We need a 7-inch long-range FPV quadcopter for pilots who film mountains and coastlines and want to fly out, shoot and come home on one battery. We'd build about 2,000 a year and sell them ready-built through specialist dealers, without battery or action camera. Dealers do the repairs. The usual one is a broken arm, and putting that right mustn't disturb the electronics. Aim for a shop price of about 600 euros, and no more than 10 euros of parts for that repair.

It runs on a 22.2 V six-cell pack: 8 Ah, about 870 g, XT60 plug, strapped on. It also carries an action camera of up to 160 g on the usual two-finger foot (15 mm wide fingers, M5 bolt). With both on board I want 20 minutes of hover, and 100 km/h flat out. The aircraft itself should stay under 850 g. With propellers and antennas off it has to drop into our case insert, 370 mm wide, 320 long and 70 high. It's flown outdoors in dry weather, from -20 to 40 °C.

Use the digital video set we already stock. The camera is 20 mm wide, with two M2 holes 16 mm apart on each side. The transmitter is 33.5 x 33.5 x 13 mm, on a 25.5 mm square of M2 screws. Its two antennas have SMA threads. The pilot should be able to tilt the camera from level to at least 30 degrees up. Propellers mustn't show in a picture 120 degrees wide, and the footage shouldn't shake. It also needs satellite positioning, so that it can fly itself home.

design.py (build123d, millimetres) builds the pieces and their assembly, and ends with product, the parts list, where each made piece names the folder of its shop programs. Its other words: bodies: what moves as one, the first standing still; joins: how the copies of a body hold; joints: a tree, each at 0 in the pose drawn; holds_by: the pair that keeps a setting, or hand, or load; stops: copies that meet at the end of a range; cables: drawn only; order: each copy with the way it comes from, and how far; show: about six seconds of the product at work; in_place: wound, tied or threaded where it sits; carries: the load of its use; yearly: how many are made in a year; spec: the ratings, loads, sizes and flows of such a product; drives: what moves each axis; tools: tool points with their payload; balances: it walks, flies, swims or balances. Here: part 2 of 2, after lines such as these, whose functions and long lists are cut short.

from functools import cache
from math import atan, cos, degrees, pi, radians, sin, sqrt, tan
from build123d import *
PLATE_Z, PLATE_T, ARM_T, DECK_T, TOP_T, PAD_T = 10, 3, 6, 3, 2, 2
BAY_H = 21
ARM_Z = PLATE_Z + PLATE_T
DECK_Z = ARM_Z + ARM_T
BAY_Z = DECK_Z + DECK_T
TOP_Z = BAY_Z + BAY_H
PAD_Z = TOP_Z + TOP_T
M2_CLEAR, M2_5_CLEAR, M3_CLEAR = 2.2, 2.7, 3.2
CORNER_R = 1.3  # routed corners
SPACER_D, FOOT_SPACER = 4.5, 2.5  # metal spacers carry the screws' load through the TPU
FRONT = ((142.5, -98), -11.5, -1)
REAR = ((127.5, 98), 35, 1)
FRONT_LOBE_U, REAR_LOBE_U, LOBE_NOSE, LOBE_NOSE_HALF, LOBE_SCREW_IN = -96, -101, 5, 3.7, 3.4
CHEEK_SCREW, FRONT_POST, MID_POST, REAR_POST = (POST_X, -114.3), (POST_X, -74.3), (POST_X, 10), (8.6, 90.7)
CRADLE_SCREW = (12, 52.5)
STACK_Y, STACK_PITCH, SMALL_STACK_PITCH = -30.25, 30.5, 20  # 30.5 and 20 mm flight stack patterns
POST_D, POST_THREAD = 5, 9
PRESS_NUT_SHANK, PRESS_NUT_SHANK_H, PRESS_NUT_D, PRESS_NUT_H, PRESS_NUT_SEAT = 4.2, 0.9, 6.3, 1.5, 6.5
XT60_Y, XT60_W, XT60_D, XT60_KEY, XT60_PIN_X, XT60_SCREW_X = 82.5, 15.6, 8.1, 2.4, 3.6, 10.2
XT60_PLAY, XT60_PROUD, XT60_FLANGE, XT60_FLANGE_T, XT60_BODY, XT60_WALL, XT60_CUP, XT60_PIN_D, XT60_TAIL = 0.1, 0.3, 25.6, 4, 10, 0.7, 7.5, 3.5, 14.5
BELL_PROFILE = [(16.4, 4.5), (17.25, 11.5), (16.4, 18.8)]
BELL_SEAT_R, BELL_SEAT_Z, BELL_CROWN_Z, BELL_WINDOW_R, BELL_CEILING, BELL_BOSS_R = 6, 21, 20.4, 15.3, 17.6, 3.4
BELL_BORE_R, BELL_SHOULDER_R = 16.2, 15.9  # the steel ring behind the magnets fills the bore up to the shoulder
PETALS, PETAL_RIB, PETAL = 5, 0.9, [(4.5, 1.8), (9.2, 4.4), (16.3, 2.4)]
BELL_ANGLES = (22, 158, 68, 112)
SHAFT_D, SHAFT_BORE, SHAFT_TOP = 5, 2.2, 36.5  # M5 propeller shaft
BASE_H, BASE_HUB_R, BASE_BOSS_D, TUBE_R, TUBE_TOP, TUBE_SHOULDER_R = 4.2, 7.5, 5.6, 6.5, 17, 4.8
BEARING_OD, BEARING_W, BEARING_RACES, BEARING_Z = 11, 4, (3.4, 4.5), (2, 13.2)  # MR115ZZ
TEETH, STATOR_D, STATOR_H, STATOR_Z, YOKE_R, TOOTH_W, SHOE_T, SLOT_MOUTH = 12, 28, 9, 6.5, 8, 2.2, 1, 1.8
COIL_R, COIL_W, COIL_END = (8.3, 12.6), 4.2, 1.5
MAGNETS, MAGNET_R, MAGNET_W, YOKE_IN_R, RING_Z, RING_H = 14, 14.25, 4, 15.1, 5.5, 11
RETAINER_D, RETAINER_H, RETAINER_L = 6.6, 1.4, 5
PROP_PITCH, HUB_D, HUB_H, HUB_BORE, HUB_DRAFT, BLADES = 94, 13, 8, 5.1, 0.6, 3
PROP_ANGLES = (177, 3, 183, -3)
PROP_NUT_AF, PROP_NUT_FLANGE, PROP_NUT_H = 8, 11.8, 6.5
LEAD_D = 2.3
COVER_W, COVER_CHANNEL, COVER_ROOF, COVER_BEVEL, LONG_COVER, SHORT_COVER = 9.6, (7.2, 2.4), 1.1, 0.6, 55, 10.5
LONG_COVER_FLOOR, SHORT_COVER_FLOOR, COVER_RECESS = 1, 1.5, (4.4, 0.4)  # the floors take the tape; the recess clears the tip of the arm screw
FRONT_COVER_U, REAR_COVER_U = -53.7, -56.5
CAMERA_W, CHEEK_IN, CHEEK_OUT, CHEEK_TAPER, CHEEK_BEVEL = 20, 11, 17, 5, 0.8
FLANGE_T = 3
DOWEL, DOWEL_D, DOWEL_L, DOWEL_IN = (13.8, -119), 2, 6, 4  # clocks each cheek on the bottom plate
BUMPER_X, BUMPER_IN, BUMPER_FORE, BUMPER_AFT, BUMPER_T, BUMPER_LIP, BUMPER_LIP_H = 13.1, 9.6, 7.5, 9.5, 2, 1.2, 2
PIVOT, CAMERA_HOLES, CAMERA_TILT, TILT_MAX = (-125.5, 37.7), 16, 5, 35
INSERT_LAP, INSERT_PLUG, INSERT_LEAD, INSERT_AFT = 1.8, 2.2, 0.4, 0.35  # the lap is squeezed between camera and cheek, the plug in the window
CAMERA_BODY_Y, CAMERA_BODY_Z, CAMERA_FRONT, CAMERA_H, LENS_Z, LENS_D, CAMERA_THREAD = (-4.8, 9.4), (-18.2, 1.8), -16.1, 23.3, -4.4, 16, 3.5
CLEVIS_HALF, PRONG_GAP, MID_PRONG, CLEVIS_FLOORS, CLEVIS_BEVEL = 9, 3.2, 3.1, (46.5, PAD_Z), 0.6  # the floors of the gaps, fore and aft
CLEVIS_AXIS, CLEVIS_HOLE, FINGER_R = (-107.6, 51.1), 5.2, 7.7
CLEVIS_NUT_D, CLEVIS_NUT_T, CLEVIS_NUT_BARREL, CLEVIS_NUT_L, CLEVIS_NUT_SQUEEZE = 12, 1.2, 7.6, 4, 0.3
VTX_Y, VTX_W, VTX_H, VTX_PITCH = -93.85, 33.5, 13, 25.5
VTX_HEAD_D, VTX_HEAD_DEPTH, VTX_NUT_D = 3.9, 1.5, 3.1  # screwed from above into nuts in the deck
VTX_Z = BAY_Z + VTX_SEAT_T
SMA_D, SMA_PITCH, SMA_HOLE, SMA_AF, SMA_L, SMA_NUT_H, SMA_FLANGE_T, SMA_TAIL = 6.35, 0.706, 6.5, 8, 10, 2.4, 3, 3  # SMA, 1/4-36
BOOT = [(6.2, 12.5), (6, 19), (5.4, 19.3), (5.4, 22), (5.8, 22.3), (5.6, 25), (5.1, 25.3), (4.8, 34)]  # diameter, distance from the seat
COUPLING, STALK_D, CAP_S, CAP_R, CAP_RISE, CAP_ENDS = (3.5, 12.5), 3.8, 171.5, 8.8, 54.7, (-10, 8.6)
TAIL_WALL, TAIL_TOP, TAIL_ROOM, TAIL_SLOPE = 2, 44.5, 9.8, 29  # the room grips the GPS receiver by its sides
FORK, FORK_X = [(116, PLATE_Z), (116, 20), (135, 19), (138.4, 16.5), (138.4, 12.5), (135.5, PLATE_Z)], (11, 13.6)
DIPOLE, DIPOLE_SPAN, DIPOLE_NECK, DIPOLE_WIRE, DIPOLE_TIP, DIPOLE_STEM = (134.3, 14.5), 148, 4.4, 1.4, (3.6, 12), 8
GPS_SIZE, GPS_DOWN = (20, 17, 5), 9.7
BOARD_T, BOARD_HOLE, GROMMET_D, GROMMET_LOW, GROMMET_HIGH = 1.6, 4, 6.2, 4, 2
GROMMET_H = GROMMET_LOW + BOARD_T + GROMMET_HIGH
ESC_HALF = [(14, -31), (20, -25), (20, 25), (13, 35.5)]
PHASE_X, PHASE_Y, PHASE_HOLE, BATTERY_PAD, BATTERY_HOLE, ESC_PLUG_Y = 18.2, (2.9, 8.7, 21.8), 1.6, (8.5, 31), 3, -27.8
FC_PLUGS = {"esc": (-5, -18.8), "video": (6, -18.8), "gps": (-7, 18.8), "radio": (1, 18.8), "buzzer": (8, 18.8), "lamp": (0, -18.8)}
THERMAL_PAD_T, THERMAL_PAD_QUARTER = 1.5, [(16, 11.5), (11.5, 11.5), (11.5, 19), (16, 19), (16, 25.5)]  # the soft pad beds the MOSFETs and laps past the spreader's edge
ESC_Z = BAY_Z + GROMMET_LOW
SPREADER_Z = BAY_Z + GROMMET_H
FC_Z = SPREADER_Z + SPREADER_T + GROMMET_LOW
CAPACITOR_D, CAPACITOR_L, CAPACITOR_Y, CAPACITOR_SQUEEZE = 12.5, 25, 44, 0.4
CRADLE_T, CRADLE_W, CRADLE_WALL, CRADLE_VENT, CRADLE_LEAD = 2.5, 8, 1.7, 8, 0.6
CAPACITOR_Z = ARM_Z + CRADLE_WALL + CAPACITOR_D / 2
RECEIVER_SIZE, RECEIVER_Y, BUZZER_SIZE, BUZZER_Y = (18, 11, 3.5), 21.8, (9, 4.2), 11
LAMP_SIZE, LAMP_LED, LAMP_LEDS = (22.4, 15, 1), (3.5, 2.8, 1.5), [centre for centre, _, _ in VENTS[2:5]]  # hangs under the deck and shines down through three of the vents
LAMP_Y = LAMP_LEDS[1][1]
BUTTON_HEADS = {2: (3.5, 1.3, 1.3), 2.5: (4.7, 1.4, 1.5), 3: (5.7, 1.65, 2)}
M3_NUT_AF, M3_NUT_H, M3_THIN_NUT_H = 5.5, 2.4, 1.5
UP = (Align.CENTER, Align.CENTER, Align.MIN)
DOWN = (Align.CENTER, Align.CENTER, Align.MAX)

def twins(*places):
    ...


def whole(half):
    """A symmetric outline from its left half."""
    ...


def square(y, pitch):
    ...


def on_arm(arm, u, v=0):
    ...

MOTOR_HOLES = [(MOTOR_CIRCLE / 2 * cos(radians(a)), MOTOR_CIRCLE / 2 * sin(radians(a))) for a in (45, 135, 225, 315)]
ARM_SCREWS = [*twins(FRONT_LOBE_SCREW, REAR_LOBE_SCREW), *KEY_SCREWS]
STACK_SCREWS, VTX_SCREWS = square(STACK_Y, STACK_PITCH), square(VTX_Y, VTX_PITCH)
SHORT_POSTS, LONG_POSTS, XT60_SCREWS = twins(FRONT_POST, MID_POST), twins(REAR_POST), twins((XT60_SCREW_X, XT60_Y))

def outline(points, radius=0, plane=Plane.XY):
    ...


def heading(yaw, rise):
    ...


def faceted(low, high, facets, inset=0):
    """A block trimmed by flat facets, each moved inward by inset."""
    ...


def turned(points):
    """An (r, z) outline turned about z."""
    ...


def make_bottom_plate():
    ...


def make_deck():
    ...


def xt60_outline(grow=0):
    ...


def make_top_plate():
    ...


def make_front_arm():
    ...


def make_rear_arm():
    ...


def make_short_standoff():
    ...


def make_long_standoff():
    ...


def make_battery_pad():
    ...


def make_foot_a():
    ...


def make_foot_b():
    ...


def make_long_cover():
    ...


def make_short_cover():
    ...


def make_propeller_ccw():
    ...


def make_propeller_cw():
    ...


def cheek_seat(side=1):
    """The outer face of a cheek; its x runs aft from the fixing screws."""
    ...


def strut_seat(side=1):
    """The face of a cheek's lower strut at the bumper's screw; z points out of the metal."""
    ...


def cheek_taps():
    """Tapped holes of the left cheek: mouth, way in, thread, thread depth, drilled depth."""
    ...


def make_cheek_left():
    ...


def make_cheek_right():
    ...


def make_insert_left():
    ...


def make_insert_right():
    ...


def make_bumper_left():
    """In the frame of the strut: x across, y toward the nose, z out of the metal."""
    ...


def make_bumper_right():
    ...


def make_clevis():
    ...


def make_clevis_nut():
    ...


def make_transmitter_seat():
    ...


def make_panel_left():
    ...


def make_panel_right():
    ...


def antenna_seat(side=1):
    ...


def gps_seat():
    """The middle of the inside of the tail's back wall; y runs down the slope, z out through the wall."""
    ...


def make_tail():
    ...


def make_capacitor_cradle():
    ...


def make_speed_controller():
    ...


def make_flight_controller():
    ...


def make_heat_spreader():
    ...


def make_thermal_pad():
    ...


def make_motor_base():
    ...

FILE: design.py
def make_motor_stator():
    with BuildPart() as piece:
        with BuildSketch(Plane.XY.offset(STATOR_Z)):
            Circle(STATOR_D / 2)
            Circle(STATOR_D / 2 - SHOE_T, mode=Mode.SUBTRACT)
            with PolarLocations(STATOR_D / 2, TEETH, start_angle=180 / TEETH):
                Rectangle(4 * SHOE_T, SLOT_MOUTH, mode=Mode.SUBTRACT)
            with PolarLocations(0, TEETH):
                Rectangle(STATOR_D / 2 - SHOE_T / 2, TOOTH_W, align=(Align.MIN, Align.CENTER))
            Circle(YOKE_R)
            Circle(TUBE_R, mode=Mode.SUBTRACT)
        extrude(amount=STATOR_H)
    return piece.part


def make_motor_winding():
    with BuildPart() as coil:
        with BuildSketch(Plane.YZ.offset(COIL_R[0])):
            with Locations((0, STATOR_Z + STATOR_H / 2)):
                RectangleRounded(COIL_W, STATOR_H + 2 * COIL_END, COIL_END)
                Rectangle(TOOTH_W, STATOR_H, mode=Mode.SUBTRACT)
        extrude(amount=COIL_R[1] - COIL_R[0])
    with BuildPart() as piece:
        with PolarLocations(0, TEETH):
            add(coil.part)
        add(turned([(YOKE_R - 0.8, BASE_H + 0.6), (YOKE_R + 1, BASE_H + 0.6), (YOKE_R + 1, STATOR_Z - 0.6), (YOKE_R - 0.8, STATOR_Z - 0.6)]))  # the links between the coils
    return piece.part


def ring(inner, outer, height):
    with BuildPart() as piece:
        Cylinder(outer, height, align=UP)
        Hole(inner)
    return piece.part


def make_bearing_outer_ring():
    return ring(BEARING_RACES[0] + 0.1, BEARING_OD / 2, BEARING_W)


def make_bearing_inner_ring():
    return ring(SHAFT_D / 2, BEARING_RACES[0], BEARING_W)


def make_magnet_ring():
    with BuildPart() as piece:
        with Locations((0, 0, RING_Z)):
            add(ring(YOKE_IN_R, BELL_BORE_R, RING_H))
        with BuildSketch(Plane.XY.offset(STATOR_Z)):  # the magnets are as high as the stator
            with PolarLocations(MAGNET_R, MAGNETS):
                Rectangle(2 * (YOKE_IN_R - MAGNET_R), MAGNET_W)
            Circle(MAGNET_R, mode=Mode.SUBTRACT)
        extrude(amount=STATOR_H)
    return piece.part


def make_motor_bell():
    skirt, belly, rim = BELL_PROFILE
    boss_z, shoulder_z = BEARING_Z[1] + BEARING_W, RING_Z + RING_H
    with BuildSketch() as petal:
        add(outline([*PETAL, *((u, -v) for u, v in reversed(PETAL))]))
    with BuildSketch() as eye:
        add(petal.sketch)
        offset(amount=-PETAL_RIB, kind=Kind.INTERSECTION)
    with BuildPart() as piece:
        with BuildSketch(Plane.XZ):
            with BuildLine():
                ThreePointArc(skirt, belly, rim)
                Polyline(rim, (BELL_SEAT_R, BELL_CROWN_Z), (BELL_SEAT_R, BELL_SEAT_Z), (SHAFT_D / 2, BELL_SEAT_Z), (SHAFT_D / 2, boss_z), (BELL_BOSS_R, boss_z),
                         (BELL_BOSS_R + 0.6, BELL_CEILING + 0.8), (BELL_SHOULDER_R, BELL_CEILING), (BELL_SHOULDER_R, shoulder_z), (BELL_BORE_R, shoulder_z),
                         (BELL_BORE_R, skirt[1]), skirt)
            make_face()
        revolve(axis=Axis.Z)
        with BuildSketch(Plane.XY.offset(shoulder_z)):
            Circle(BELL_WINDOW_R)
            with PolarLocations(0, PETALS):
                add(petal.sketch, mode=Mode.SUBTRACT)
                add(eye.sketch)
            Circle(BELL_SEAT_R + 0.1, mode=Mode.SUBTRACT)
        extrude(amount=BELL_SEAT_Z, mode=Mode.SUBTRACT)
    return piece.part


def make_motor_shaft():
    with BuildPart() as piece:
        with Locations((0, 0, BEARING_Z[0])):
            Cylinder(SHAFT_D / 2, SHAFT_TOP - BEARING_Z[0], align=UP)
        chamfer(piece.edges().sort_by(Axis.Z)[-1], 0.5)
        Hole(SHAFT_BORE / 2)
        Cylinder(3 / 2, BEARING_Z[0] + RETAINER_L, align=UP, mode=Mode.SUBTRACT)
    return piece.part


def make_shaft_retainer():
    with BuildPart() as piece:
        with Locations((0, 0, BEARING_Z[0])):
            Cylinder(RETAINER_D / 2, RETAINER_H, align=DOWN)
            Cylinder(3 / 2, RETAINER_L, align=UP)
    return piece.part


# ---------------------------------------------------------------- bought: camera, radio and power
def make_camera():
    """About its pivot, looking level."""
    (fore, aft), (low, high) = CAMERA_BODY_Y, CAMERA_BODY_Z
    with BuildPart() as piece:
        with Locations((0, (fore + aft) / 2, low)):
            Box(CAMERA_W, aft - fore, high - low, align=UP)
        chamfer(piece.edges().filter_by(Axis.X), 1.2)
        for y, width, height, radius in ((0, 14, 15, 5), (-3, 15.5, 20, 6), (CAMERA_FRONT + 3, 19.4, CAMERA_H, 8.5), (CAMERA_FRONT, 18.4, CAMERA_H - 1.5, 8.5)):
            with BuildSketch(Plane.XZ.offset(-y)):
                with Locations((0, LENS_Z if y else LENS_Z - 2)):
                    RectangleRounded(width, height, radius)
        loft(ruled=True)
        with Locations(Plane((0, CAMERA_FRONT, LENS_Z), z_dir=(0, 1, 0))):
            Cone(LENS_D / 2 + 0.6, LENS_D / 2, 1, align=UP, mode=Mode.SUBTRACT)
            Cylinder(LENS_D / 2, 2.5, align=UP, mode=Mode.SUBTRACT)
        with Locations(*[Plane((side * CAMERA_W / 2, 0, z), z_dir=(side, 0, 0)) for side in (1, -1) for z in (0, -CAMERA_HOLES)]):
            Hole(2 / 2, CAMERA_THREAD)
    return piece.part


def make_camera_lens():
    r = LENS_D / 2
    with BuildPart() as piece:
        with BuildSketch(Plane.XY):
            with BuildLine():
                Polyline((0, 2.5), (r, 2.5), (r, 1), (r - 1.5, 1), (r - 2, 1.5), (r - 3.2, 1.5), (r - 3.6, 1.9))
                TangentArc((0, 0.6), (r - 3.6, 1.9), tangent=(1, 0))
                Line((0, 0.6), (0, 2.5))
            make_face()
        revolve(axis=Axis.Y)
    return piece.part


def make_transmitter():
    with BuildPart() as piece:
        Box(VTX_W, VTX_W, VTX_H, align=UP)
        fillet(piece.edges().filter_by(Axis.Z), 2.5)
        with Locations((0, 0, VTX_H)):
            with GridLocations(3, 0, 7, 1):  # cooling grooves
                Box(1.4, VTX_W - 8, 0.8, align=DOWN, mode=Mode.SUBTRACT)
        with BuildSketch(Plane.YZ.offset(VTX_W / 2)):
            with Locations((-0.8, 10.2)):  # card slot
                Rectangle(11.5, 1.2)
            with Locations((-5, 2.6)):  # USB-C socket
                SlotOverall(8.6, 2.8)
        extrude(amount=-1.5, mode=Mode.SUBTRACT)
        with Locations((-VTX_W / 2, -0.6, 10)):  # link button
            Box(2, 6.5, 3, mode=Mode.SUBTRACT)
        with Locations(*[(x, y, VTX_H) for x, y in square(0, VTX_PITCH)]):
            CounterBoreHole(M2_CLEAR / 2, VTX_HEAD_D / 2, VTX_HEAD_DEPTH)
    return piece.part


def hexagon(across_flats, z0, z1):
    with BuildPart() as piece:
        with BuildSketch(Plane.XY.offset(z0)):
            RegularPolygon(across_flats / 2, 6, major_radius=False)
        extrude(amount=z1 - z0)
        flat, corner = across_flats / 2 - 0.05, across_flats * 0.6
        add(turned([(0, z0), (flat, z0), (corner, z0 + 0.45), (corner, z1 - 0.45), (flat, z1), (0, z1)]), mode=Mode.INTERSECT)
    return piece.part


def nut(thread, across_flats, height):
    with BuildPart() as piece:
        add(hexagon(across_flats, 0, height))
        Hole(thread / 2)
    return piece.part


def make_sma_jack():
    with BuildPart() as piece:
        with Locations((0, 0, -TAIL_WALL)):
            Cylinder(SMA_D / 2, TAIL_WALL + SMA_L, align=UP)
            Cylinder(STALK_D / 2, SMA_FLANGE_T + SMA_TAIL, align=DOWN)
        add(hexagon(SMA_AF, -TAIL_WALL - SMA_FLANGE_T, -TAIL_WALL), rotation=(0, 0, 30))
    return piece.part


def make_sma_nut():
    return nut(SMA_D, SMA_AF, SMA_NUT_H)


def make_antenna_plug():
    with BuildPart() as piece:
        add(hexagon(SMA_AF, *COUPLING))
        Cylinder(SMA_D / 2, SMA_L, align=UP, mode=Mode.SUBTRACT)
    return piece.part


def make_antenna():
    normals = [(60 * k, 0) for k in range(6)] + [(120 * k + 90 * end, end * CAP_RISE) for end in (1, -1) for k in range(3)]
    facets = [(Vector(0, 0, CAP_S) + heading(*normal) * CAP_R, *normal) for normal in normals]
    with BuildPart() as piece:
        add(turned([(0, BOOT[0][1]), *((d / 2, s) for d, s in BOOT), (STALK_D / 2, BOOT[-1][1]), (STALK_D / 2, CAP_S), (0, CAP_S)]))
        add(faceted((-2 * CAP_R, -2 * CAP_R, CAP_S + CAP_ENDS[0]), (2 * CAP_R, 2 * CAP_R, CAP_S + CAP_ENDS[1]), facets))
    return piece.part


def make_dipole():
    """Along x, with its cable stem toward -y."""
    neck, wire, (tip_d, tip_l), end = DIPOLE_NECK / 2, DIPOLE_WIRE / 2, DIPOLE_TIP, DIPOLE_SPAN / 2
    half = [(0, 2.9), (FORK_X[0], 2.5), (FORK_X[0], neck), (FORK_X[1], neck), (FORK_X[1], 2.6), (15.2, 2.3), (15.8, wire), (end - tip_l, wire),
            (end - tip_l + 0.5, tip_d / 2), (end - 0.8, tip_d / 2), (end, wire), (end, 0)]
    with BuildPart() as piece:
        revolve(outline(whole(half)), Axis.X)
        with Locations(Plane.XZ):
            Cone(2.4, 1.8, DIPOLE_STEM, align=UP)
    return piece.part


def make_xt60():
    with BuildPart() as piece:
        extrude(outline(xt60_outline(), CORNER_R, Plane.XY.offset(-XT60_BODY)), amount=XT60_BODY + TOP_T + XT60_PROUD)
        with BuildSketch():
            SlotOverall(XT60_FLANGE, XT60_D - 1)
        extrude(amount=-XT60_FLANGE_T)
        extrude(outline(xt60_outline(-XT60_WALL), 0.5, Plane.XY.offset(TOP_T + XT60_PROUD)), amount=-XT60_CUP, mode=Mode.SUBTRACT)
        with Locations(*twins((XT60_SCREW_X, 0))):
            Hole(2.5 / 2)
        with Locations(*twins((XT60_PIN_X, 0))):
            Hole(XT60_PIN_D / 2)
    return piece.part


def make_xt60_pin():
    with BuildPart() as piece:
        with Locations((0, 0, -XT60_TAIL)):
            Cylinder(XT60_PIN_D / 2, XT60_TAIL + TOP_T - 0.3, align=UP)
        fillet(piece.edges().sort_by(Axis.Z)[-1], 0.8)
        with Locations((0, 0, TOP_T)):
            Box(0.4, XT60_PIN_D, 5, align=DOWN, mode=Mode.SUBTRACT)
    return piece.part


def module(size):
    with BuildPart() as piece:
        Box(*size, align=UP)
        fillet(piece.edges().filter_by(Axis.Z), 0.8)
    return piece.part


def make_gps():
    return module(GPS_SIZE)


def make_receiver():
    return module(RECEIVER_SIZE)


def make_lamp_module():
    with BuildPart() as piece:
        add(module(LAMP_SIZE))
        with Locations(*[(x, y - LAMP_Y) for x, y in LAMP_LEDS]):
            Box(*LAMP_LED, align=DOWN)
    return piece.part


def make_buzzer():
    with BuildPart() as piece:
        Cylinder(BUZZER_SIZE[0] / 2, BUZZER_SIZE[1], align=UP)
        with Locations((0, 0, BUZZER_SIZE[1])):
            Hole(1, 1)
    return piece.part


def make_capacitor():
    with BuildPart() as piece:
        Cylinder(CAPACITOR_D / 2, CAPACITOR_L, align=UP)
        fillet(piece.edges().filter_by(GeomType.CIRCLE), 0.8)
    return piece.part


def make_grommet():
    with BuildPart() as piece:
        Cylinder(GROMMET_D / 2, GROMMET_H, align=UP)
        chamfer(piece.edges().sort_by(Axis.Z)[-1], 0.6)
        with Locations((0, 0, GROMMET_LOW)):
            add(ring(BOARD_HOLE / 2, GROMMET_D, BOARD_T), mode=Mode.SUBTRACT)
        Hole(3.1 / 2)
    return piece.part


# ---------------------------------------------------------------- bought: fasteners
def make_button_screw(thread, length):
    head, height, key = BUTTON_HEADS[thread]
    with BuildPart() as piece:
        with BuildSketch(Plane.XZ):
            with BuildLine():
                Polyline((key * 0.62, height), (0, height), (0, -length), (thread * 0.39, -length), (thread / 2, thread * 0.12 - length), (thread / 2, 0), (head / 2, 0), (head / 2, 0.25))
                RadiusArc((head / 2, 0.25), (key * 0.62, height), -head / 2)
            make_face()
        revolve(axis=Axis.Z)
        with BuildSketch(Plane.XY.offset(height)):
            RegularPolygon(key / 2, 6, major_radius=False)
        extrude(amount=-0.65 * height, mode=Mode.SUBTRACT)
    return piece.part


def make_press_nut():
    with BuildPart() as piece:
        Cylinder(PRESS_NUT_D / 2, PRESS_NUT_H, align=UP)
        Cylinder(PRESS_NUT_SHANK / 2, PRESS_NUT_SHANK_H, align=DOWN)
        Hole(3 / 2)
    return piece.part


def make_spacer(length):
    return ring(M3_CLEAR / 2, SPACER_D / 2, length)


def make_dowel():
    with BuildPart() as piece:
        Cylinder(DOWEL_D / 2, DOWEL_L, align=UP)
        chamfer(piece.edges().filter_by(GeomType.CIRCLE), 0.2)
    return piece.part


def make_transmitter_nut():
    return ring(2 / 2, VTX_NUT_D / 2, DECK_T)  # at the root of its knurl, which cuts its own way


def make_propeller_nut():
    with BuildPart() as piece:
        add(hexagon(PROP_NUT_AF, 1, PROP_NUT_H - 1.3))
        add(turned([(0, 0), (PROP_NUT_FLANGE / 2, 0), (PROP_NUT_FLANGE / 2, 0.8), (3.8, 1.8), (3.8, PROP_NUT_H - 0.6), (3.2, PROP_NUT_H), (0, PROP_NUT_H)]))
        Hole(SHAFT_D / 2)
    return piece.part


# ---------------------------------------------------------------- places
ROTORS = {"front left": (FRONT, 1), "front right": (FRONT, -1), "rear left": (REAR, 1), "rear right": (REAR, -1)}


def arm_place(arm, side, u=0, z=DECK_Z):
    x, y = on_arm(arm, u)
    return Location((side * x, y, z), (0, 0, arm[1] if side > 0 else 180 - arm[1]))


def rotor_places(z, angles):
    return [Location((side * arm[0][0], arm[0][1], z), (0, 0, angle)) for (arm, side), angle in zip(ROTORS.values(), angles)]


def from_above(places, z):
    return [Location((x, y, z)) for x, y in places]


def from_below(places, z=PLATE_Z):
    return [Location((x, y, z), (180, 0, 0)) for x, y in places]


STATORS = [arm_place(*rotor) for rotor in ROTORS.values()]
FEET = [arm_place(*rotor, z=0) for rotor in ROTORS.values()]

BELLS = rotor_places(DECK_Z, BELL_ANGLES)
PROPS = rotor_places(DECK_Z + BELL_SEAT_Z, PROP_ANGLES)
CAMERA_PLACE = Location((0, *PIVOT), (-CAMERA_TILT, 0, 0))
CAMERA_SCREWS = [CAMERA_PLACE * Location((side * (CHEEK_IN + INSERT_PLUG), 0, z), (0, side * 90, 0)) for z in (0, -CAMERA_HOLES) for side in (1, -1)]
GPS_PLACE = gps_seat().offset(-GPS_SIZE[2]).location
FACE_UP, FACE_DOWN = Location((0, 0, ARM_Z)), Location((0, 0, DECK_Z), (180, 0, 0))  # left and right arms are one piece, turned over

if __name__ == "__main__":
    front_arm, rear_arm, foot_a, foot_b = make_front_arm(), make_rear_arm(), make_foot_a(), make_foot_b()
    short_standoff, long_standoff, long_cover, short_cover = make_short_standoff(), make_long_standoff(), make_long_cover(), make_short_cover()
    propeller_ccw, propeller_cw, propeller_nut = make_propeller_ccw(), make_propeller_cw(), make_propeller_nut()
    motor_base, motor_stator, motor_winding, magnet_ring = make_motor_base(), make_motor_stator(), make_motor_winding(), make_magnet_ring()
    motor_bell, motor_shaft, shaft_retainer = make_motor_bell(), make_motor_shaft(), make_shaft_retainer()
    outer_ring, inner_ring, grommet, press_nut, xt60_pin = make_bearing_outer_ring(), make_bearing_inner_ring(), make_grommet(), make_press_nut(), make_xt60_pin()
    sma_jack, sma_nut, antenna_plug, antenna = make_sma_jack(), make_sma_nut(), make_antenna_plug(), make_antenna()
    stack_nut, cradle_nut = nut(3, M3_NUT_AF, M3_THIN_NUT_H), nut(3, M3_NUT_AF, M3_NUT_H)
    m3x8, m3x10, m3x12, m3x20, m3x30 = (make_button_screw(3, length) for length in (8, 10, 12, 20, 30))
    m2x5, m2x6, m2x16, m2_5x6 = (make_button_screw(*size) for size in ((2, 5), (2, 6), (2, 16), (2.5, 6)))
    transmitter_nut, foot_spacer, mount_spacer, dowel = make_transmitter_nut(), make_spacer(FOOT_SPACER), make_spacer(FLANGE_T), make_dowel()
    assembly = Compound(children=[
        Location((0, 0, PLATE_Z)) * make_bottom_plate(),  # Bottom plate-1
        FEET[0] * FACE_DOWN * front_arm,  # Front arm-1
        FEET[1] * FACE_UP * front_arm,  # Front arm-2
        FEET[2] * FACE_UP * rear_arm,  # Rear arm-1
        FEET[3] * FACE_DOWN * rear_arm,  # Rear arm-2
        Location((0, 0, DECK_Z)) * make_deck(),  # Deck-1
        Location((0, 0, TOP_Z)) * make_top_plate(),  # Top plate-1
        Location((0, 0, PAD_Z)) * make_battery_pad(),  # Battery pad-1
        *[place * short_standoff for place in from_above(SHORT_POSTS, BAY_Z)],  # Short standoff
        *[place * long_standoff for place in from_above(LONG_POSTS, ARM_Z)],  # Long standoff
        *[FEET[k] * foot_a for k in (1, 2)],  # Foot A
        *[FEET[k] * foot_b for k in (0, 3)],  # Foot B
        *[arm_place(arm, side, FRONT_COVER_U if arm is FRONT else REAR_COVER_U) * long_cover for arm, side in ROTORS.values()],  # Long wire cover
        *[arm_place(arm, side, (FRONT_LOBE_U if arm is FRONT else REAR_LOBE_U) - SHORT_COVER / 2, BAY_Z) * short_cover for arm, side in ROTORS.values()],  # Short wire cover
        Location((0, 0, 0)) * make_panel_left(),  # Side panel left-1
        Location((0, 0, 0)) * make_panel_right(),  # Side panel right-1
        cheek_seat(1).location * make_cheek_left(),  # Cheek left-1
        cheek_seat(-1).location * make_cheek_right(),  # Cheek right-1
        Location((0, 0, 0)) * make_insert_left(),  # Camera insert left-1
        Location((0, 0, 0)) * make_insert_right(),  # Camera insert right-1
        strut_seat(1).location * make_bumper_left(),  # Bumper left-1
        strut_seat(-1).location * make_bumper_right(),  # Bumper right-1
        CAMERA_PLACE * make_camera(),  # Camera-1
        CAMERA_PLACE * Location((0, CAMERA_FRONT, LENS_Z)) * make_camera_lens(),  # Camera lens-1
        Location((0, 0, 0)) * make_clevis(),  # Action camera mount-1
        Location((-CLEVIS_HALF, *CLEVIS_AXIS), (0, 90, 0)) * make_clevis_nut(),  # Mount nut-1
        Location((0, VTX_Y, BAY_Z)) * make_transmitter_seat(),  # Transmitter seat-1
        Location((0, VTX_Y, VTX_Z)) * make_transmitter(),  # Video transmitter-1
        Location((0, 0, 0)) * make_tail(),  # Tail mount-1
        GPS_PLACE * make_gps(),  # GPS receiver-1
        Location((0, *DIPOLE)) * make_dipole(),  # Dipole antenna-1
        *[antenna_seat(side).location * sma_jack for side in (1, -1)],  # SMA jack
        *[antenna_seat(side).location * sma_nut for side in (1, -1)],  # SMA nut
        *[antenna_seat(side).location * antenna_plug for side in (1, -1)],  # Antenna plug
        *[antenna_seat(side).location * antenna for side in (1, -1)],  # Video antenna
        Location((0, XT60_Y, TOP_Z)) * make_xt60(),  # Battery connector-1
        *[place * xt60_pin for place in from_above(twins((XT60_PIN_X, XT60_Y)), TOP_Z)],  # Battery connector pin
        Location((0, STACK_Y, ESC_Z)) * make_speed_controller(),  # Speed controller board-1
        Location((0, STACK_Y, SPREADER_Z - THERMAL_PAD_T)) * make_thermal_pad(),  # Thermal pad-1
        Location((0, STACK_Y, SPREADER_Z)) * make_heat_spreader(),  # Heat spreader-1
        Location((0, STACK_Y, FC_Z)) * make_flight_controller(),  # Flight controller board-1
        *[place * grommet for z in (ESC_Z, FC_Z) for place in from_above(STACK_SCREWS, z - GROMMET_LOW)],  # Grommet
        Location((0, 0, ARM_Z)) * make_capacitor_cradle(),  # Capacitor cradle-1
        Location((0, CAPACITOR_Y, CAPACITOR_Z), (-90, 0, 0)) * make_capacitor(),  # Capacitor-1
        Location((0, RECEIVER_Y, BAY_Z)) * make_receiver(),  # Radio receiver-1
        Location((0, BUZZER_Y, BAY_Z)) * make_buzzer(),  # Buzzer-1
        Location((0, LAMP_Y, DECK_Z - LAMP_SIZE[2])) * make_lamp_module(),  # LED module-1
        *[place * motor_base for place in STATORS],  # Motor base
        *[place * motor_stator for place in STATORS],  # Motor stator
        *[place * motor_winding for place in STATORS],  # Motor winding
        *[place * Location((0, 0, z)) * outer_ring for z in BEARING_Z for place in STATORS],  # Motor bearing outer ring
        *[place * Location((0, 0, z)) * inner_ring for z in BEARING_Z for place in BELLS],  # Motor bearing inner ring
        *[place * magnet_ring for place in BELLS],  # Motor magnet ring
        *[place * motor_bell for place in BELLS],  # Motor bell
        *[place * motor_shaft for place in BELLS],  # Motor shaft
        *[place * shaft_retainer for place in BELLS],  # Motor shaft retainer
        *[PROPS[k] * propeller_ccw for k in (0, 3)],  # Propeller CCW
        *[PROPS[k] * propeller_cw for k in (1, 2)],  # Propeller CW
        *[place * Location((0, 0, HUB_H)) * propeller_nut for place in PROPS],  # Propeller lock nut
        *[place * press_nut for place in from_above(ARM_SCREWS + STACK_SCREWS, BAY_Z - PRESS_NUT_H)],  # Press nut
        *[place * transmitter_nut for place in from_above(VTX_SCREWS, DECK_Z)],  # Transmitter nut
        *[foot * place * foot_spacer for foot in FEET for place in from_above(MOTOR_HOLES, ARM_Z - FOOT_SPACER)],  # Foot spacer
        *[place * mount_spacer for place in from_above(twins(CHEEK_SCREW), TOP_Z - FLANGE_T)],  # Mount spacer
        *[place * dowel for place in from_above(twins(DOWEL), ARM_Z + DOWEL_IN - DOWEL_L)],  # Cheek dowel
        *[place * m3x12 for place in from_below(ARM_SCREWS)],  # Arm screw, thread lock
        *[foot * place * m3x12 for foot in FEET for place in from_below(MOTOR_HOLES, ARM_Z - FOOT_SPACER)],  # Motor screw, thread lock
        *[place * m3x20 for place in from_below(SHORT_POSTS)],  # Standoff screw, thread lock
        *[place * m3x30 for place in from_below(STACK_SCREWS)],  # Stack screw, thread lock
        *[place * m3x8 for place in from_below(twins(CHEEK_SCREW, CRADLE_SCREW, REAR_POST))],  # Bottom screw, thread lock
        *[place * m3x8 for place in from_above(SHORT_POSTS + LONG_POSTS, PAD_Z)],  # Top screw, thread lock
        *[place * m3x10 for place in from_above(twins(CHEEK_SCREW), PAD_Z)],  # Mount screw, thread lock
        *[place * m2_5x6 for place in from_above(XT60_SCREWS, PAD_Z)],  # Connector screw, thread lock
        *[place * m2x16 for place in from_above(VTX_SCREWS, VTX_Z + VTX_H - VTX_HEAD_DEPTH)],  # Transmitter screw, thread lock
        *[place * m2x6 for place in CAMERA_SCREWS],  # Camera screw, thread lock
        *[strut_seat(side).offset(BUMPER_T).location * m2x5 for side in (1, -1)],  # Bumper screw, thread lock
        *[place * stack_nut for place in from_above(STACK_SCREWS, FC_Z + BOARD_T + GROMMET_HIGH)],  # Stack nut, thread lock
        *[place * cradle_nut for place in from_above(twins(CRADLE_SCREW), ARM_Z + CRADLE_T)],  # Cradle nut
    ])


# ---------------------------------------------------------------- wiring
def cable(d, finish, *points, bodies=()):
    """A cable through points, leaving each toward its neighbours; bodies names those of the first points that aren't on the frame."""
    spots = [Vector(p) for p in points]
    legs = [(b - a).normalized() for a, b in zip(spots, spots[1:])]
    ways = [(a + b).normalized() for a, b in zip([legs[0], *legs], [*legs, legs[-1]])]
    listed = lambda v: [round(c, 2) for c in v]
    return {"d": d, "finish": finish, "through": [[(*bodies, *["frame"] * len(points))[k], listed(p), listed(w)] for k, (p, w) in enumerate(zip(spots, ways))]}


def motor_lead(arm, side, k):
    """Lead k of a motor: along the arm, up onto the deck, in under the panel and along its bulge to a pad."""
    front, r = arm is FRONT, LEAD_D / 2 + 0.03
    lobe_u, cover_u, toward = (FRONT_LOBE_U, FRONT_COVER_U, -1) if front else (REAR_LOBE_U, REAR_COVER_U, 1)
    along = lambda u, z: (*on_arm(arm, u, (k - 1) * LEAD_D), z + r)
    low, climb = cover_u - LONG_COVER / 2, lobe_u + LOBE_NOSE + 0.8
    on_arm_z, on_deck_z = DECK_Z + LONG_COVER_FLOOR, BAY_Z + SHORT_COVER_FLOOR
    points = [along(-BASE_HUB_R, DECK_Z + 1), along(-18, DECK_Z + 0.5), along(cover_u + LONG_COVER / 2 + 1, on_arm_z), along(low + 6, on_arm_z), along(low, on_arm_z),
              along(climb - 1, BAY_Z + 0.5), along(lobe_u + 0.5, on_deck_z), along(lobe_u - SHORT_COVER / 2, on_deck_z), along(lobe_u - SHORT_COVER - 0.5, on_deck_z)]
    level = BAY_Z + r + k * LEAD_D
    if front:
        points += [along(-118, BAY_Z), (19.8 - 0.9 * k, -68 - 1.4 * k, BAY_Z + r + 0.2 * k), (18.8 - 0.6 * k, -62, level - 0.2 * k)]
    else:
        points += [along(-122, BAY_Z), (20.4 - 1.7 * k, 19.5 + 0.8 * k, BAY_Z + r + 0.25 * k), (18.4, MID_POST[1], level - 0.2 * k), (18.8, 1, level)]
    edge, pad, landing = ESC_HALF[1][0] + r + 0.1, STACK_Y + toward * PHASE_Y[k], PAD_TOP + r
    if k < 2:
        points += [(edge, STACK_Y + toward * (PHASE_Y[2] + 2), level), (edge, pad + toward * 7.5, level), (edge - 0.1, pad + toward * 3, landing)]
    else:  # the outermost pad is reached over the board's corner
        points += [(PHASE_X + 0.3, pad + toward * 4.5, landing + 0.1)]
    points += [(PHASE_X + 0.3, pad, landing - 0.6)]
    return cable(LEAD_D, "black rubber", *[(side * x, y, z) for x, y, z in points])


def fc_plug(name, out=0):
    x, y = FC_PLUGS[name]
    return x, STACK_Y + y + (1 if y > 0 else -1) * (3 + out), FC_Z - 1.5 if name == "lamp" else FC_Z + BOARD_T + 1.5


PAD_Y, PAD_TOP = STACK_Y + BATTERY_PAD[1], ESC_Z + BOARD_T
VTX_REAR, ROOF = VTX_Y + VTX_W / 2, FC_Z + BOARD_T + 4.1  # the battery strap passes over the cables
# Rails
#   battery, 22.2 V (25.2 V full), 19 A in a hover, 60 A steadily, 200 A for a second: XT60, two 12 AWG leads to the speed controller, 1000 uF across its pads,
#     two shunts side by side in the return; this rail has no fuse, since a blown one would drop the aircraft; the speed controller needs the air that passes through the bay in flight
#   battery, 0.7 A, through the 8-core harness to the flight controller, whose two converters bear 65 V
#   12 V, 0.75 A, flight controller's first converter, behind a 1 A fuse: through the 6-core harness to the video transmitter, which braking motors can't overdrive
#   5 V, 0.4 A, flight controller's second converter: GPS receiver, radio receiver, LED module, buzzer
#   3.3 V, 0.2 A, flight controller's regulator: processor, gyro, barometer, log memory
# Drivers and inputs
#   each motor: one three-phase bridge of the speed controller (55 A), by three 18 AWG leads; back EMF stands for an encoder, the bridge brakes
#   camera: video transmitter, by its coaxial bundle; video antennas: two coaxial extensions; dipole: radio receiver, by its coaxial lead
#   GPS receiver and radio receiver: a serial port each; LED module: a data pin; buzzer: a low-side switch
#   there is no stop button: the radio disarms the bridges, and pulling the battery isolates them
cables = [
    *[motor_lead(arm, side, k) for arm, side in ROTORS.values() for k in range(3)],
    *[cable(4.2, colour, (side * XT60_PIN_X, XT60_Y - 1, 30.3), (side * 4.4, 74, 31), (side * 10.5, 62, 35.5), (side * 9.8, 52, 35.8), (side * 5, 37, 31), (side * 5.5, 25, 30),
            (side * BATTERY_PAD[0], PAD_Y + 9, PAD_TOP + 2.3), (side * BATTERY_PAD[0], PAD_Y + 4, PAD_TOP + 2.1), (side * BATTERY_PAD[0], PAD_Y, PAD_TOP + 1.6))
      for side, colour in ((1, "red rubber"), (-1, "black rubber"))],  # the bow lets the connector drop out of the top plate; the ends lie flat on their pads
    *[cable(1.6, colour, (side * 2.5, CAPACITOR_Y, CAPACITOR_Z + 3), (side * 4, 38, 25.4), (side * 7.5, 28, 26.6), (side * 9.5, 17, 26.4), (side * 9.5, PAD_Y + 6, 24),
            (side * BATTERY_PAD[0], PAD_Y + 1.5, ESC_Z - 0.5)) for side, colour in ((1, "red rubber"), (-1, "black rubber"))],
    cable(1.2, "grey rubber", (-1, STACK_Y + ESC_PLUG_Y - 3, PAD_TOP + 1.5), (-2, -64.5, 29.8), (-3, -66.5, 33.3), (-4.4, -63, 36.9), fc_plug("esc", 2), fc_plug("esc")),
    cable(1.8, "grey rubber", fc_plug("video"), fc_plug("video", 6), (5.5, -70, 34), (5.5, VTX_REAR, VTX_Z + 9)),
    cable(1.8, "grey rubber", fc_plug("gps"), fc_plug("gps", 8), (-5, 30, 38), (-3, 62, 36), (0, 74, 28.5), (0, 84, 25.8), (0, 96, 27.5), tuple(GPS_PLACE.position)),
    cable(1.6, "grey rubber", fc_plug("radio"), fc_plug("radio", 5), (0, 7, 35), (0, 14, 30), (0, RECEIVER_Y - 2, BAY_Z + RECEIVER_SIZE[2])),
    *[cable(0.9, colour, (FC_PLUGS["buzzer"][0] + dx, *fc_plug("buzzer")[1:]), (7 + dx, -3.5, 37.3), (3.5 + dx, 2.5, 35), (2.7 + dx, BUZZER_Y - 2, 30),
            (2.7 + dx, BUZZER_Y, BAY_Z + BUZZER_SIZE[1])) for dx, colour in ((0.5, "red rubber"), (-0.5, "black rubber"))],
    cable(1.2, "grey rubber", fc_plug("lamp"), (3, -56.5, 32.8), (7.5, -62, 30.5), (8, -64.5, 26.8), (6.5, -61, 23.2), (2, -48, 23), (0, -41, 21.3), (0, LAMP_Y - 5, DECK_Z + 0.3)),
    cable(1.1, "black rubber", (0, RECEIVER_Y + RECEIVER_SIZE[1] / 2, BAY_Z + 2), (-4, 33, 23.6), (-9.5, 43, 23.2), (-10, 60, 21), (-7, 74, 16.5), (-1.5, 88, 15), (0, 105, DIPOLE[1]),
          (0, DIPOLE[0] - DIPOLE_STEM, DIPOLE[1])),
    *[cable(1.3, "black rubber", (side * 9.8, VTX_REAR, VTX_Z + 11), (side * 9.6, -68, 38), (side * 9.5, -56, ROOF), (side * 9.5, -30, ROOF), (side * 9.5, -5, ROOF), (side * 9.5, 15, 38),
            (side * 10.5, 45, 31), (side * 10.5, 64, 24), (side * 5, 78, 19.5), (side * 2.2, 92, 16.5), (side * 2.3, 104, 16.2),
            tuple(antenna_seat(side).offset(-TAIL_WALL - SMA_FLANGE_T - SMA_TAIL).origin)) for side in (1, -1)],
    cable(1.2, "black rubber", tuple((CAMERA_PLACE * Location((-6, CAMERA_BODY_Y[1], -8))).position), (-6.5, -113.6, 25.8), (-6, -113, 19.5), (0, -113, 15.5), (6, -113, 19.5),
          (6.5, -113.6, 25.5), (6, VTX_Y - VTX_W / 2, 29), bodies=["camera"]),  # hangs in a loop, twice as long as the tilt needs
]

# ---------------------------------------------------------------- product
CARBON = {"material": "phenolic laminate", "finish": "#303134 plastic"}
RED_TPU, BLACK_TPU = {"material": "TPU", "finish": "#e3141b plastic"}, {"material": "TPU", "finish": "#222224 plastic"}
BLACK_PC, SMOKED_PC = {"material": "PC", "finish": "#202022 plastic"}, {"material": "PC", "finish": "#4c4d50 plastic"}
BLACK_6061, BLACK_7075 = ({"material": f"aluminium {grade}-T6", "finish": "black anodised"} for grade in (6061, 7075))
MOTOR = "brushless outrunner motor 2809, 1250 KV, 6S, 50 A peak, shaft 5"
CAMERA, ANTENNA, XT60 = "FPV camera, 1/1.3 inch sensor, 155 degrees", "video antenna 5.8 GHz LHCP with SMA plug", "XT60 panel connector, male, 60 A"


def thread(male, d, pitch, start, end):
    return {"male": male, "d": d, "pitch": pitch, "from": [round(c, 3) for c in start], "to": [round(c, 3) for c in end]}


def bought(name, material, finish, grams, *threads):
    return {"bought": name, "material": material, "finish": finish, "grams": grams, **({"threads": list(threads)} if threads else {})}


def screw(size):
    return {"bought": f"ISO7380 {size}", "finish": "stainless steel"}


def m2_screw(length):
    return bought(f"button head socket screw M2x{length}", "stainless steel 304", "stainless steel", round(0.06 + 0.02 * length, 2), thread(True, 2, 0.4, (0, 0, 0), (0, 0, -length)))


def spacer(length):
    return bought(f"round spacer M3 x {length}, plain, outside {SPACER_D}", "stainless steel 304", "stainless steel", round(0.062 * length, 2))


def post_threads(length):
    return [thread(False, 3, 0.5, (0, 0, 0), (0, 0, POST_THREAD)), thread(False, 3, 0.5, (0, 0, length), (0, 0, length - POST_THREAD))]


def cheek_threads(side):
    flip = lambda v: (v.X, side * v.Y, v.Z)
    return [thread(False, d, {2: 0.4, 3: 0.5}[d], flip(mouth), flip(mouth + way * deep)) for mouth, way, d, deep, _ in cheek_taps()]


def copies(piece, *numbers):
    return [f"{piece}-{n}" for n in numbers]


def every(piece, count):
    return copies(piece, *range(1, count + 1))


def put(names, way=(0, 0, 1), travel=50):
    return {"put": [names] if isinstance(names, str) else names, "from": [round(c, 4) for c in way], "travel": travel}


def fixed_parts(n):
    return [f"Motor base-{n}", f"Motor stator-{n}", f"Motor winding-{n}", *copies("Motor bearing outer ring", n, n + 4)]


def turning_parts(n):
    return [f"Motor bell-{n}", f"Motor magnet ring-{n}", f"Motor shaft-{n}", f"Motor shaft retainer-{n}", *copies("Motor bearing inner ring", n, n + 4)]


def foot_spacers(n):
    return copies("Foot spacer", *range(4 * n + 1, 4 * n + 5))


FOOT_NAMES = ["Foot B-1", "Foot A-1", "Foot A-2", "Foot B-2"]
PROPELLERS = ["Propeller CCW-1", "Propeller CW-1", "Propeller CW-2", "Propeller CCW-2"]
ARMS = [*every("Front arm", 2), *every("Rear arm", 2)]
BELOW, LEFT, RIGHT = (0, 0, -1), (1, 0, 0), (-1, 0, 0)
RATED_NM, PEAK_NM, MAX_RPM = 0.15, 0.38, 22000  # 20 A and 50 A at 7.6 mN m an ampere; the speed controller's cap, which spares the blade roots

product = {
    "name": "7-inch long-range FPV quadcopter",
    "yearly": 2000,
    "pieces": {
        "Bottom plate": {"folder": "bottom_plate", **CARBON},
        "Deck": {"folder": "deck", **CARBON},
        "Top plate": {"folder": "top_plate", **CARBON},
        "Front arm": {"folder": "front_arm", **CARBON},
        "Rear arm": {"folder": "rear_arm", **CARBON},
        "Battery pad": {"folder": "battery_pad", "material": "rubber EPDM", "finish": "black rubber"},
        "Short standoff": {"folder": "short_standoff", **BLACK_6061, "threads": post_threads(BAY_H)},
        "Long standoff": {"folder": "long_standoff", **BLACK_6061, "threads": post_threads(TOP_Z - ARM_Z)},
        "Foot A": {"folder": "foot_a", **RED_TPU},
        "Foot B": {"folder": "foot_b", **RED_TPU},
        "Long wire cover": {"folder": "long_cover", **BLACK_PC},
        "Short wire cover": {"folder": "short_cover", **BLACK_PC},
        "Side panel left": {"folder": "panel_left", **BLACK_PC},
        "Side panel right": {"folder": "panel_right", **BLACK_PC},
        "Cheek left": {"folder": "cheek_left", **BLACK_7075, "threads": cheek_threads(1)},
        "Cheek right": {"folder": "cheek_right", **BLACK_7075, "threads": cheek_threads(-1)},
        "Camera insert left": {"folder": "insert_left", **BLACK_TPU},
        "Camera insert right": {"folder": "insert_right", **BLACK_TPU},
        "Bumper left": {"folder": "bumper_left", **RED_TPU},
        "Bumper right": {"folder": "bumper_right", **RED_TPU},
        "Action camera mount": {"folder": "clevis", **RED_TPU},
        "Mount nut": {"folder": "clevis_nut", **BLACK_6061, "threads": [thread(False, 5, 0.8, (0, 0, -CLEVIS_NUT_T), (0, 0, CLEVIS_NUT_L))]},
        "Transmitter seat": {"folder": "transmitter_seat", **RED_TPU},
        "Tail mount": {"folder": "tail", **BLACK_TPU},
        "Capacitor cradle": {"folder": "capacitor_cradle", **RED_TPU},
        "Propeller CCW": {"folder": "propeller_ccw", **SMOKED_PC},
        "Propeller CW": {"folder": "propeller_cw", **SMOKED_PC},
        "Speed controller board": {"folder": "speed_controller", "material": "FR4", "finish": "black plastic"},
        "Flight controller board": {"folder": "flight_controller", "material": "FR4", "finish": "black plastic"},
        "Heat spreader": {"folder": "heat_spreader", "material": "aluminium 5052-H32", "finish": "black anodised"},
        "Thermal pad": {"folder": "thermal_pad", "material": "silicone", "finish": "grey rubber"},  # a soft, filled grade that conducts heat
        "Motor base": bought(MOTOR, "aluminium 7075", "black anodised", 4.5, *[thread(False, 3, 0.5, (x, y, 0), (x, y, BASE_H)) for x, y in MOTOR_HOLES]),
        "Motor stator": bought(MOTOR, "silicon steel", "#35604c paint", 16.5),
        "Motor winding": bought(MOTOR, "copper", "copper", 11),
        "Motor bearing outer ring": bought(MOTOR, "bearing steel", "steel", 1.1),
        "Motor bearing inner ring": bought(MOTOR, "bearing steel", "steel", 0.5),
        "Motor magnet ring": bought(MOTOR, "steel and N52H magnets", "steel", 11.5),
        "Motor bell": bought(MOTOR, "aluminium 7075", "#2b2b2d paint", 7),
        "Motor shaft": bought(MOTOR, "steel", "steel", 4, thread(True, SHAFT_D, 0.8, (0, 0, SHAFT_TOP), (0, 0, BELL_SEAT_Z + HUB_H - 2))),
        "Motor shaft retainer": bought(MOTOR, "steel", "steel", 0.6),
        "Camera": bought(CAMERA, "aluminium", "#28282a paint", 14.4,
                         *[thread(False, 2, 0.4, (side * CAMERA_W / 2, 0, z), (side * (CAMERA_W / 2 - CAMERA_THREAD), 0, z)) for side in (1, -1) for z in (0, -CAMERA_HOLES)]),
        "Camera lens": bought(CAMERA, "glass", "#3a3d44 plastic", 2),
        "Video transmitter": bought("digital video transmitter 5.8 GHz, 7.4 to 26.4 V, 9 W", "aluminium", "#2a2a2c paint", 15.6),
        "GPS receiver": bought("GPS receiver module with patch antenna, 5 V 0.15 W", "ceramic and FR4", "#b9a98c plastic", 6),
        "Radio receiver": bought("radio control receiver module 868/915 MHz, 5 V 0.5 W", "FR4", "black plastic", 1.5),
        "LED module": bought("LED module, controller and three RGB LEDs, 5 V 1 W", "FR4", "#d02020 plastic", 1.2),
        "Buzzer": bought("active buzzer 9 mm, 5 V 30 mA", "PBT", "black plastic", 0.8),
        "Capacitor": bought("low-ESR electrolytic capacitor 1000 uF 50 V, 12.5 x 25", "aluminium", "#23262e plastic", 5),
        "Dipole antenna": bought("T dipole antenna 868/915 MHz", "TPU on copper wire", "#202022 plastic", 3.5),
        "Video antenna": bought(ANTENNA, "ABS on coaxial cable", "#242426 plastic", 9),
        "Antenna plug": bought(ANTENNA, "brass", "gold", 2.5, thread(False, SMA_D, SMA_PITCH, (0, 0, COUPLING[0]), (0, 0, SMA_L))),
        "SMA jack": bought("SMA bulkhead jack with hexagon body, on a coaxial extension", "brass", "gold", 3, thread(True, SMA_D, SMA_PITCH, (0, 0, SMA_L), (0, 0, -1))),
        "SMA nut": bought("panel nut 1/4-36", "brass", "gold", 0.5, thread(False, SMA_D, SMA_PITCH, (0, 0, 0), (0, 0, SMA_NUT_H))),
        "Battery connector": bought(XT60, "PA6", "black plastic", 2.2, *[thread(False, 2.5, 0.45, (x, y, 0), (x, y, -XT60_FLANGE_T)) for x, y in twins((XT60_SCREW_X, 0))]),
        "Battery connector pin": bought(XT60, "brass", "gold", 1.2),
        "Grommet": bought("silicone damping grommet M3 for a 4 mm hole", "silicone", "#c8201c rubber", 0.15),
        "Propeller lock nut": bought("flanged nylon-insert lock nut M5", "steel", "#5a5b5e paint", 1.9, thread(False, SHAFT_D, 0.8, (0, 0, 0), (0, 0, PROP_NUT_H))),
        "Press nut": {"bought": "CLINCH M3"},  # the knurled kind, for laminates
        "Transmitter nut": bought("knurled press-in nut M2 x 3, 3.4 over the knurl", "brass", "brass", 0.12, thread(False, 2, 0.4, (0, 0, DECK_T), (0, 0, 0))),
        "Foot spacer": spacer(FOOT_SPACER),
        "Mount spacer": spacer(FLANGE_T),
        "Cheek dowel": {"bought": f"ISO2338 {DOWEL_D}x{DOWEL_L}", "finish": "stainless steel"},
        "Arm screw, thread lock": screw("M3x12"),
        "Motor screw, thread lock": screw("M3x12"),
        "Standoff screw, thread lock": screw("M3x20"),
        "Stack screw, thread lock": screw("M3x30"),
        "Bottom screw, thread lock": screw("M3x8"),
        "Top screw, thread lock": screw("M3x8"),
        "Mount screw, thread lock": screw("M3x10"),
        "Connector screw, thread lock": screw("M2.5x6"),
        "Transmitter screw, thread lock": m2_screw(16),
        "Camera screw, thread lock": m2_screw(6),
        "Bumper screw, thread lock": m2_screw(5),
        "Stack nut, thread lock": {"bought": "ISO4035 M3"},
        "Cradle nut": {"bought": "ISO4032 M3"},
    },
    "bodies": {
        "frame": [],
        **{f"{name} rotor": [*turning_parts(n), PROPELLERS[n - 1], f"Propeller lock nut-{n}"] for n, name in enumerate(ROTORS, 1)},
        "camera": ["Camera-1", "Camera lens-1", *every("Camera screw, thread lock", 4)],
    },
    "joins": [
        *[[name, "Deck-1", "press"] for name in (*every("Press nut", 10), *every("Transmitter nut", 4))],
        ["Battery pad-1", "Top plate-1", "glue"],  # glue here and below is adhesive backing or foam tape, which peels off
        ["Thermal pad-1", "Heat spreader-1", "glue"],
        ["LED module-1", "Deck-1", "glue"],
        ["Radio receiver-1", "Deck-1", "glue"],
        ["Buzzer-1", "Deck-1", "glue"],
        *[[f"Long wire cover-{n}", arm, "glue"] for n, arm in enumerate(ARMS, 1)],
        *[[name, "Deck-1", "glue"] for name in every("Short wire cover", 4)],
        *[[f"Side panel {side}-1", post, "snap"] for n, side in ((1, "left"), (2, "right")) for post in (*copies("Short standoff", n, n + 2), f"Long standoff-{n}")],
        *[["Tail mount-1", post, "press"] for post in every("Long standoff", 2)],
        ["Mount nut-1", "Action camera mount-1", "press"],
        *[[name, "Action camera mount-1", "press"] for name in every("Mount spacer", 2)],
        *[[name, foot, "press"] for n, foot in enumerate(FOOT_NAMES) for name in foot_spacers(n)],
        *[[name, f"Cheek {side}-1", "press"] for n, side in ((1, "left"), (2, "right")) for name in (f"Cheek dowel-{n}", f"Camera insert {side}-1")],
        ["GPS receiver-1", "Tail mount-1", "snap"],
        ["Dipole antenna-1", "Tail mount-1", "press"],
        ["Capacitor-1", "Capacitor cradle-1", "press"],
    ],
    "joints": [
        *[{"name": f"{name} rotor", "type": "hinge", "on": "frame", "moves": f"{name} rotor", "at": [side * arm[0][0], arm[0][1], DECK_Z + STATOR_Z + STATOR_H / 2], "axis": [0, 0, 1]}
          for name, (arm, side) in ROTORS.items()],
        {"name": "camera tilt", "type": "hinge", "on": "frame", "moves": "camera", "at": [0, *PIVOT], "axis": [-1, 0, 0], "range": [-CAMERA_TILT, TILT_MAX - CAMERA_TILT],
         "holds_by": ["Camera screw, thread lock-3", "Camera insert left-1"]},  # all four screws clamp the two inserts
    ],
    "stops": [{"joint": "camera tilt", "at": end, "between": ["Camera screw, thread lock-3", "Camera insert left-1"]} for end in (-CAMERA_TILT, TILT_MAX - CAMERA_TILT)],
    "drives": [{"joint": f"{name} rotor", "by": [f"Motor stator-{n}", f"Motor magnet ring-{n}"], "rated": RATED_NM, "peak": PEAK_NM, "speed": MAX_RPM * 6, "brake": False}
               for n, name in enumerate(ROTORS, 1)],
    "tools": [{"on": "Battery pad-1", "at": [8, -5, PAD_Z + PAD_T], "payload_kg": 0.8}],
    "balances": True,
    # The owner adds the 8 Ah battery, held by straps through the panels' slots, and an action camera with its bolt.
    "carries": [{"on": ["Battery pad-1"], "newtons": 8.5}, {"on": ["Action camera mount-1"], "newtons": 1.6}],
    "cables": cables,
    "order": [
        {"put": ["Bottom plate-1"]},
        *[put(arm) for arm in ARMS],
        {"group": "deck", "steps": [{"put": ["Deck-1"]}, put(every("Press nut", 10)), put([*every("Transmitter nut", 4), "LED module-1"], BELOW)]},
        put("@deck"),
        put(every("Arm screw, thread lock", 6), BELOW),
        put(every("Stack screw, thread lock", 4), BELOW),
        put(every("Standoff screw, thread lock", 4), BELOW),
        put(every("Short standoff", 4)),
        put(every("Long standoff", 2)),
        put(copies("Bottom screw, thread lock", 5, 6), BELOW),
        *[step for n, foot in enumerate(FOOT_NAMES) for step in ({"group": f"foot {n + 1}", "steps": [{"put": [foot]}, put(foot_spacers(n))]}, put(f"@foot {n + 1}", BELOW))],
        *[put([*fixed_parts(n), *turning_parts(n)]) for n in (1, 2, 3, 4)],
        put(every("Motor screw, thread lock", 16), BELOW),
        put([*every("Long wire cover", 4), *every("Short wire cover", 4)]),  # slid onto the motor leads before these are soldered
        {"group": "speed controller", "steps": [{"put": ["Speed controller board-1"]}, put(copies("Grommet", 1, 2, 3, 4), BELOW)]},
        put("@speed controller"),
        {"group": "heat spreader", "steps": [{"put": ["Heat spreader-1"]}, put("Thermal pad-1", BELOW)]},
        put("@heat spreader"),
        {"group": "flight controller", "steps": [{"put": ["Flight controller board-1"]}, put(copies("Grommet", 5, 6, 7, 8), BELOW)]},
        put("@flight controller"),
        put(every("Stack nut, thread lock", 4)),
        put(["Radio receiver-1", "Buzzer-1"]),
        {"group": "capacitor", "steps": [{"put": ["Capacitor cradle-1"]}, put("Capacitor-1", (0, -1, 0))]},
        put("@capacitor"),
        put(copies("Bottom screw, thread lock", 3, 4), BELOW),
        put(every("Cradle nut", 2)),
        put("Transmitter seat-1"),
        put("Video transmitter-1"),
        put(every("Transmitter screw, thread lock", 4)),

        {"group": "nose", "steps": [{"put": ["Camera-1", "Camera lens-1"]},
                                    *[step for n, side, way in ((1, "left", LEFT), (2, "right", RIGHT)) for step in (
                                        put(f"Camera insert {side}-1", way), put(copies("Camera screw, thread lock", n, n + 2), way), put(f"Cheek {side}-1", way),
                                        put(f"Cheek dowel-{n}", BELOW),
                                        put(f"Bumper {side}-1", strut_seat().z_dir), put(f"Bumper screw, thread lock-{n}", strut_seat().z_dir))]]},
        put("@nose"),
        put(copies("Bottom screw, thread lock", 1, 2), BELOW),
        {"group": "tail", "steps": [{"put": ["Tail mount-1"]},
                                    *[step for n, side in ((1, 1), (2, -1)) for step in (
                                        put(f"SMA jack-{n}", -antenna_seat(side).z_dir, 16), put(f"SMA nut-{n}", antenna_seat(side).z_dir))],
                                    put("GPS receiver-1", (0, -1, 0)), {"put": ["Dipole antenna-1"], "in_place": "threaded"}]},  # each wire leg is bowed and drawn through its eye
        put("@tail"),
        {"group": "clevis", "steps": [{"put": ["Action camera mount-1"]}, put("Mount nut-1", RIGHT), put(every("Mount spacer", 2))]},
        {"group": "top", "steps": [{"put": ["Top plate-1"]}, put("Battery pad-1"), put("@clevis", (0, -1, 0))]},
        put("@top"),
        put([*every("Top screw, thread lock", 6), *every("Mount screw, thread lock", 2)]),
        # The connector already hangs on its soldered leads. It is lifted into its window through the open side, and stays behind when the top plate comes off.
        {"put": ["Battery connector-1", *every("Battery connector pin", 2)], "path": [[0, 0, -3], [32, 0, 0]]},
        put(every("Connector screw, thread lock", 2)),
        *[{"put": [f"Side panel {name}-1"], "path": [[side * 9, 0, 0], [0, 0, 50]]} for name, side in (("left", 1), ("right", -1))],
        *[put([f"Antenna plug-{n}", f"Video antenna-{n}"], antenna_seat(side).z_dir) for n, side in ((1, 1), (2, -1))],
        put(PROPELLERS),
        put(every("Propeller lock nut", 4)),
    ],
    "show": [
        {"move": {"camera tilt": 25}, "seconds": 1},
        {"move": {f"{name} rotor": turn * 360 for name, turn in zip(ROTORS, (1, -1, -1, 1))}, "seconds": 1.5},
        {"move": {f"{name} rotor": turn * 2880 for name, turn in zip(ROTORS, (1, -1, -1, 1))}, "seconds": 3, "steady": True},
        {"move": {"camera tilt": 0}, "seconds": 1},
    ],
    "spec": {"grams": 770, "volts": 22.2, "watts": 420, "rpm": MAX_RPM, "use": "outdoor", "celsius": [-20, 40]},  # watts in a hover, rpm as capped; the video unit only to -10 C
}
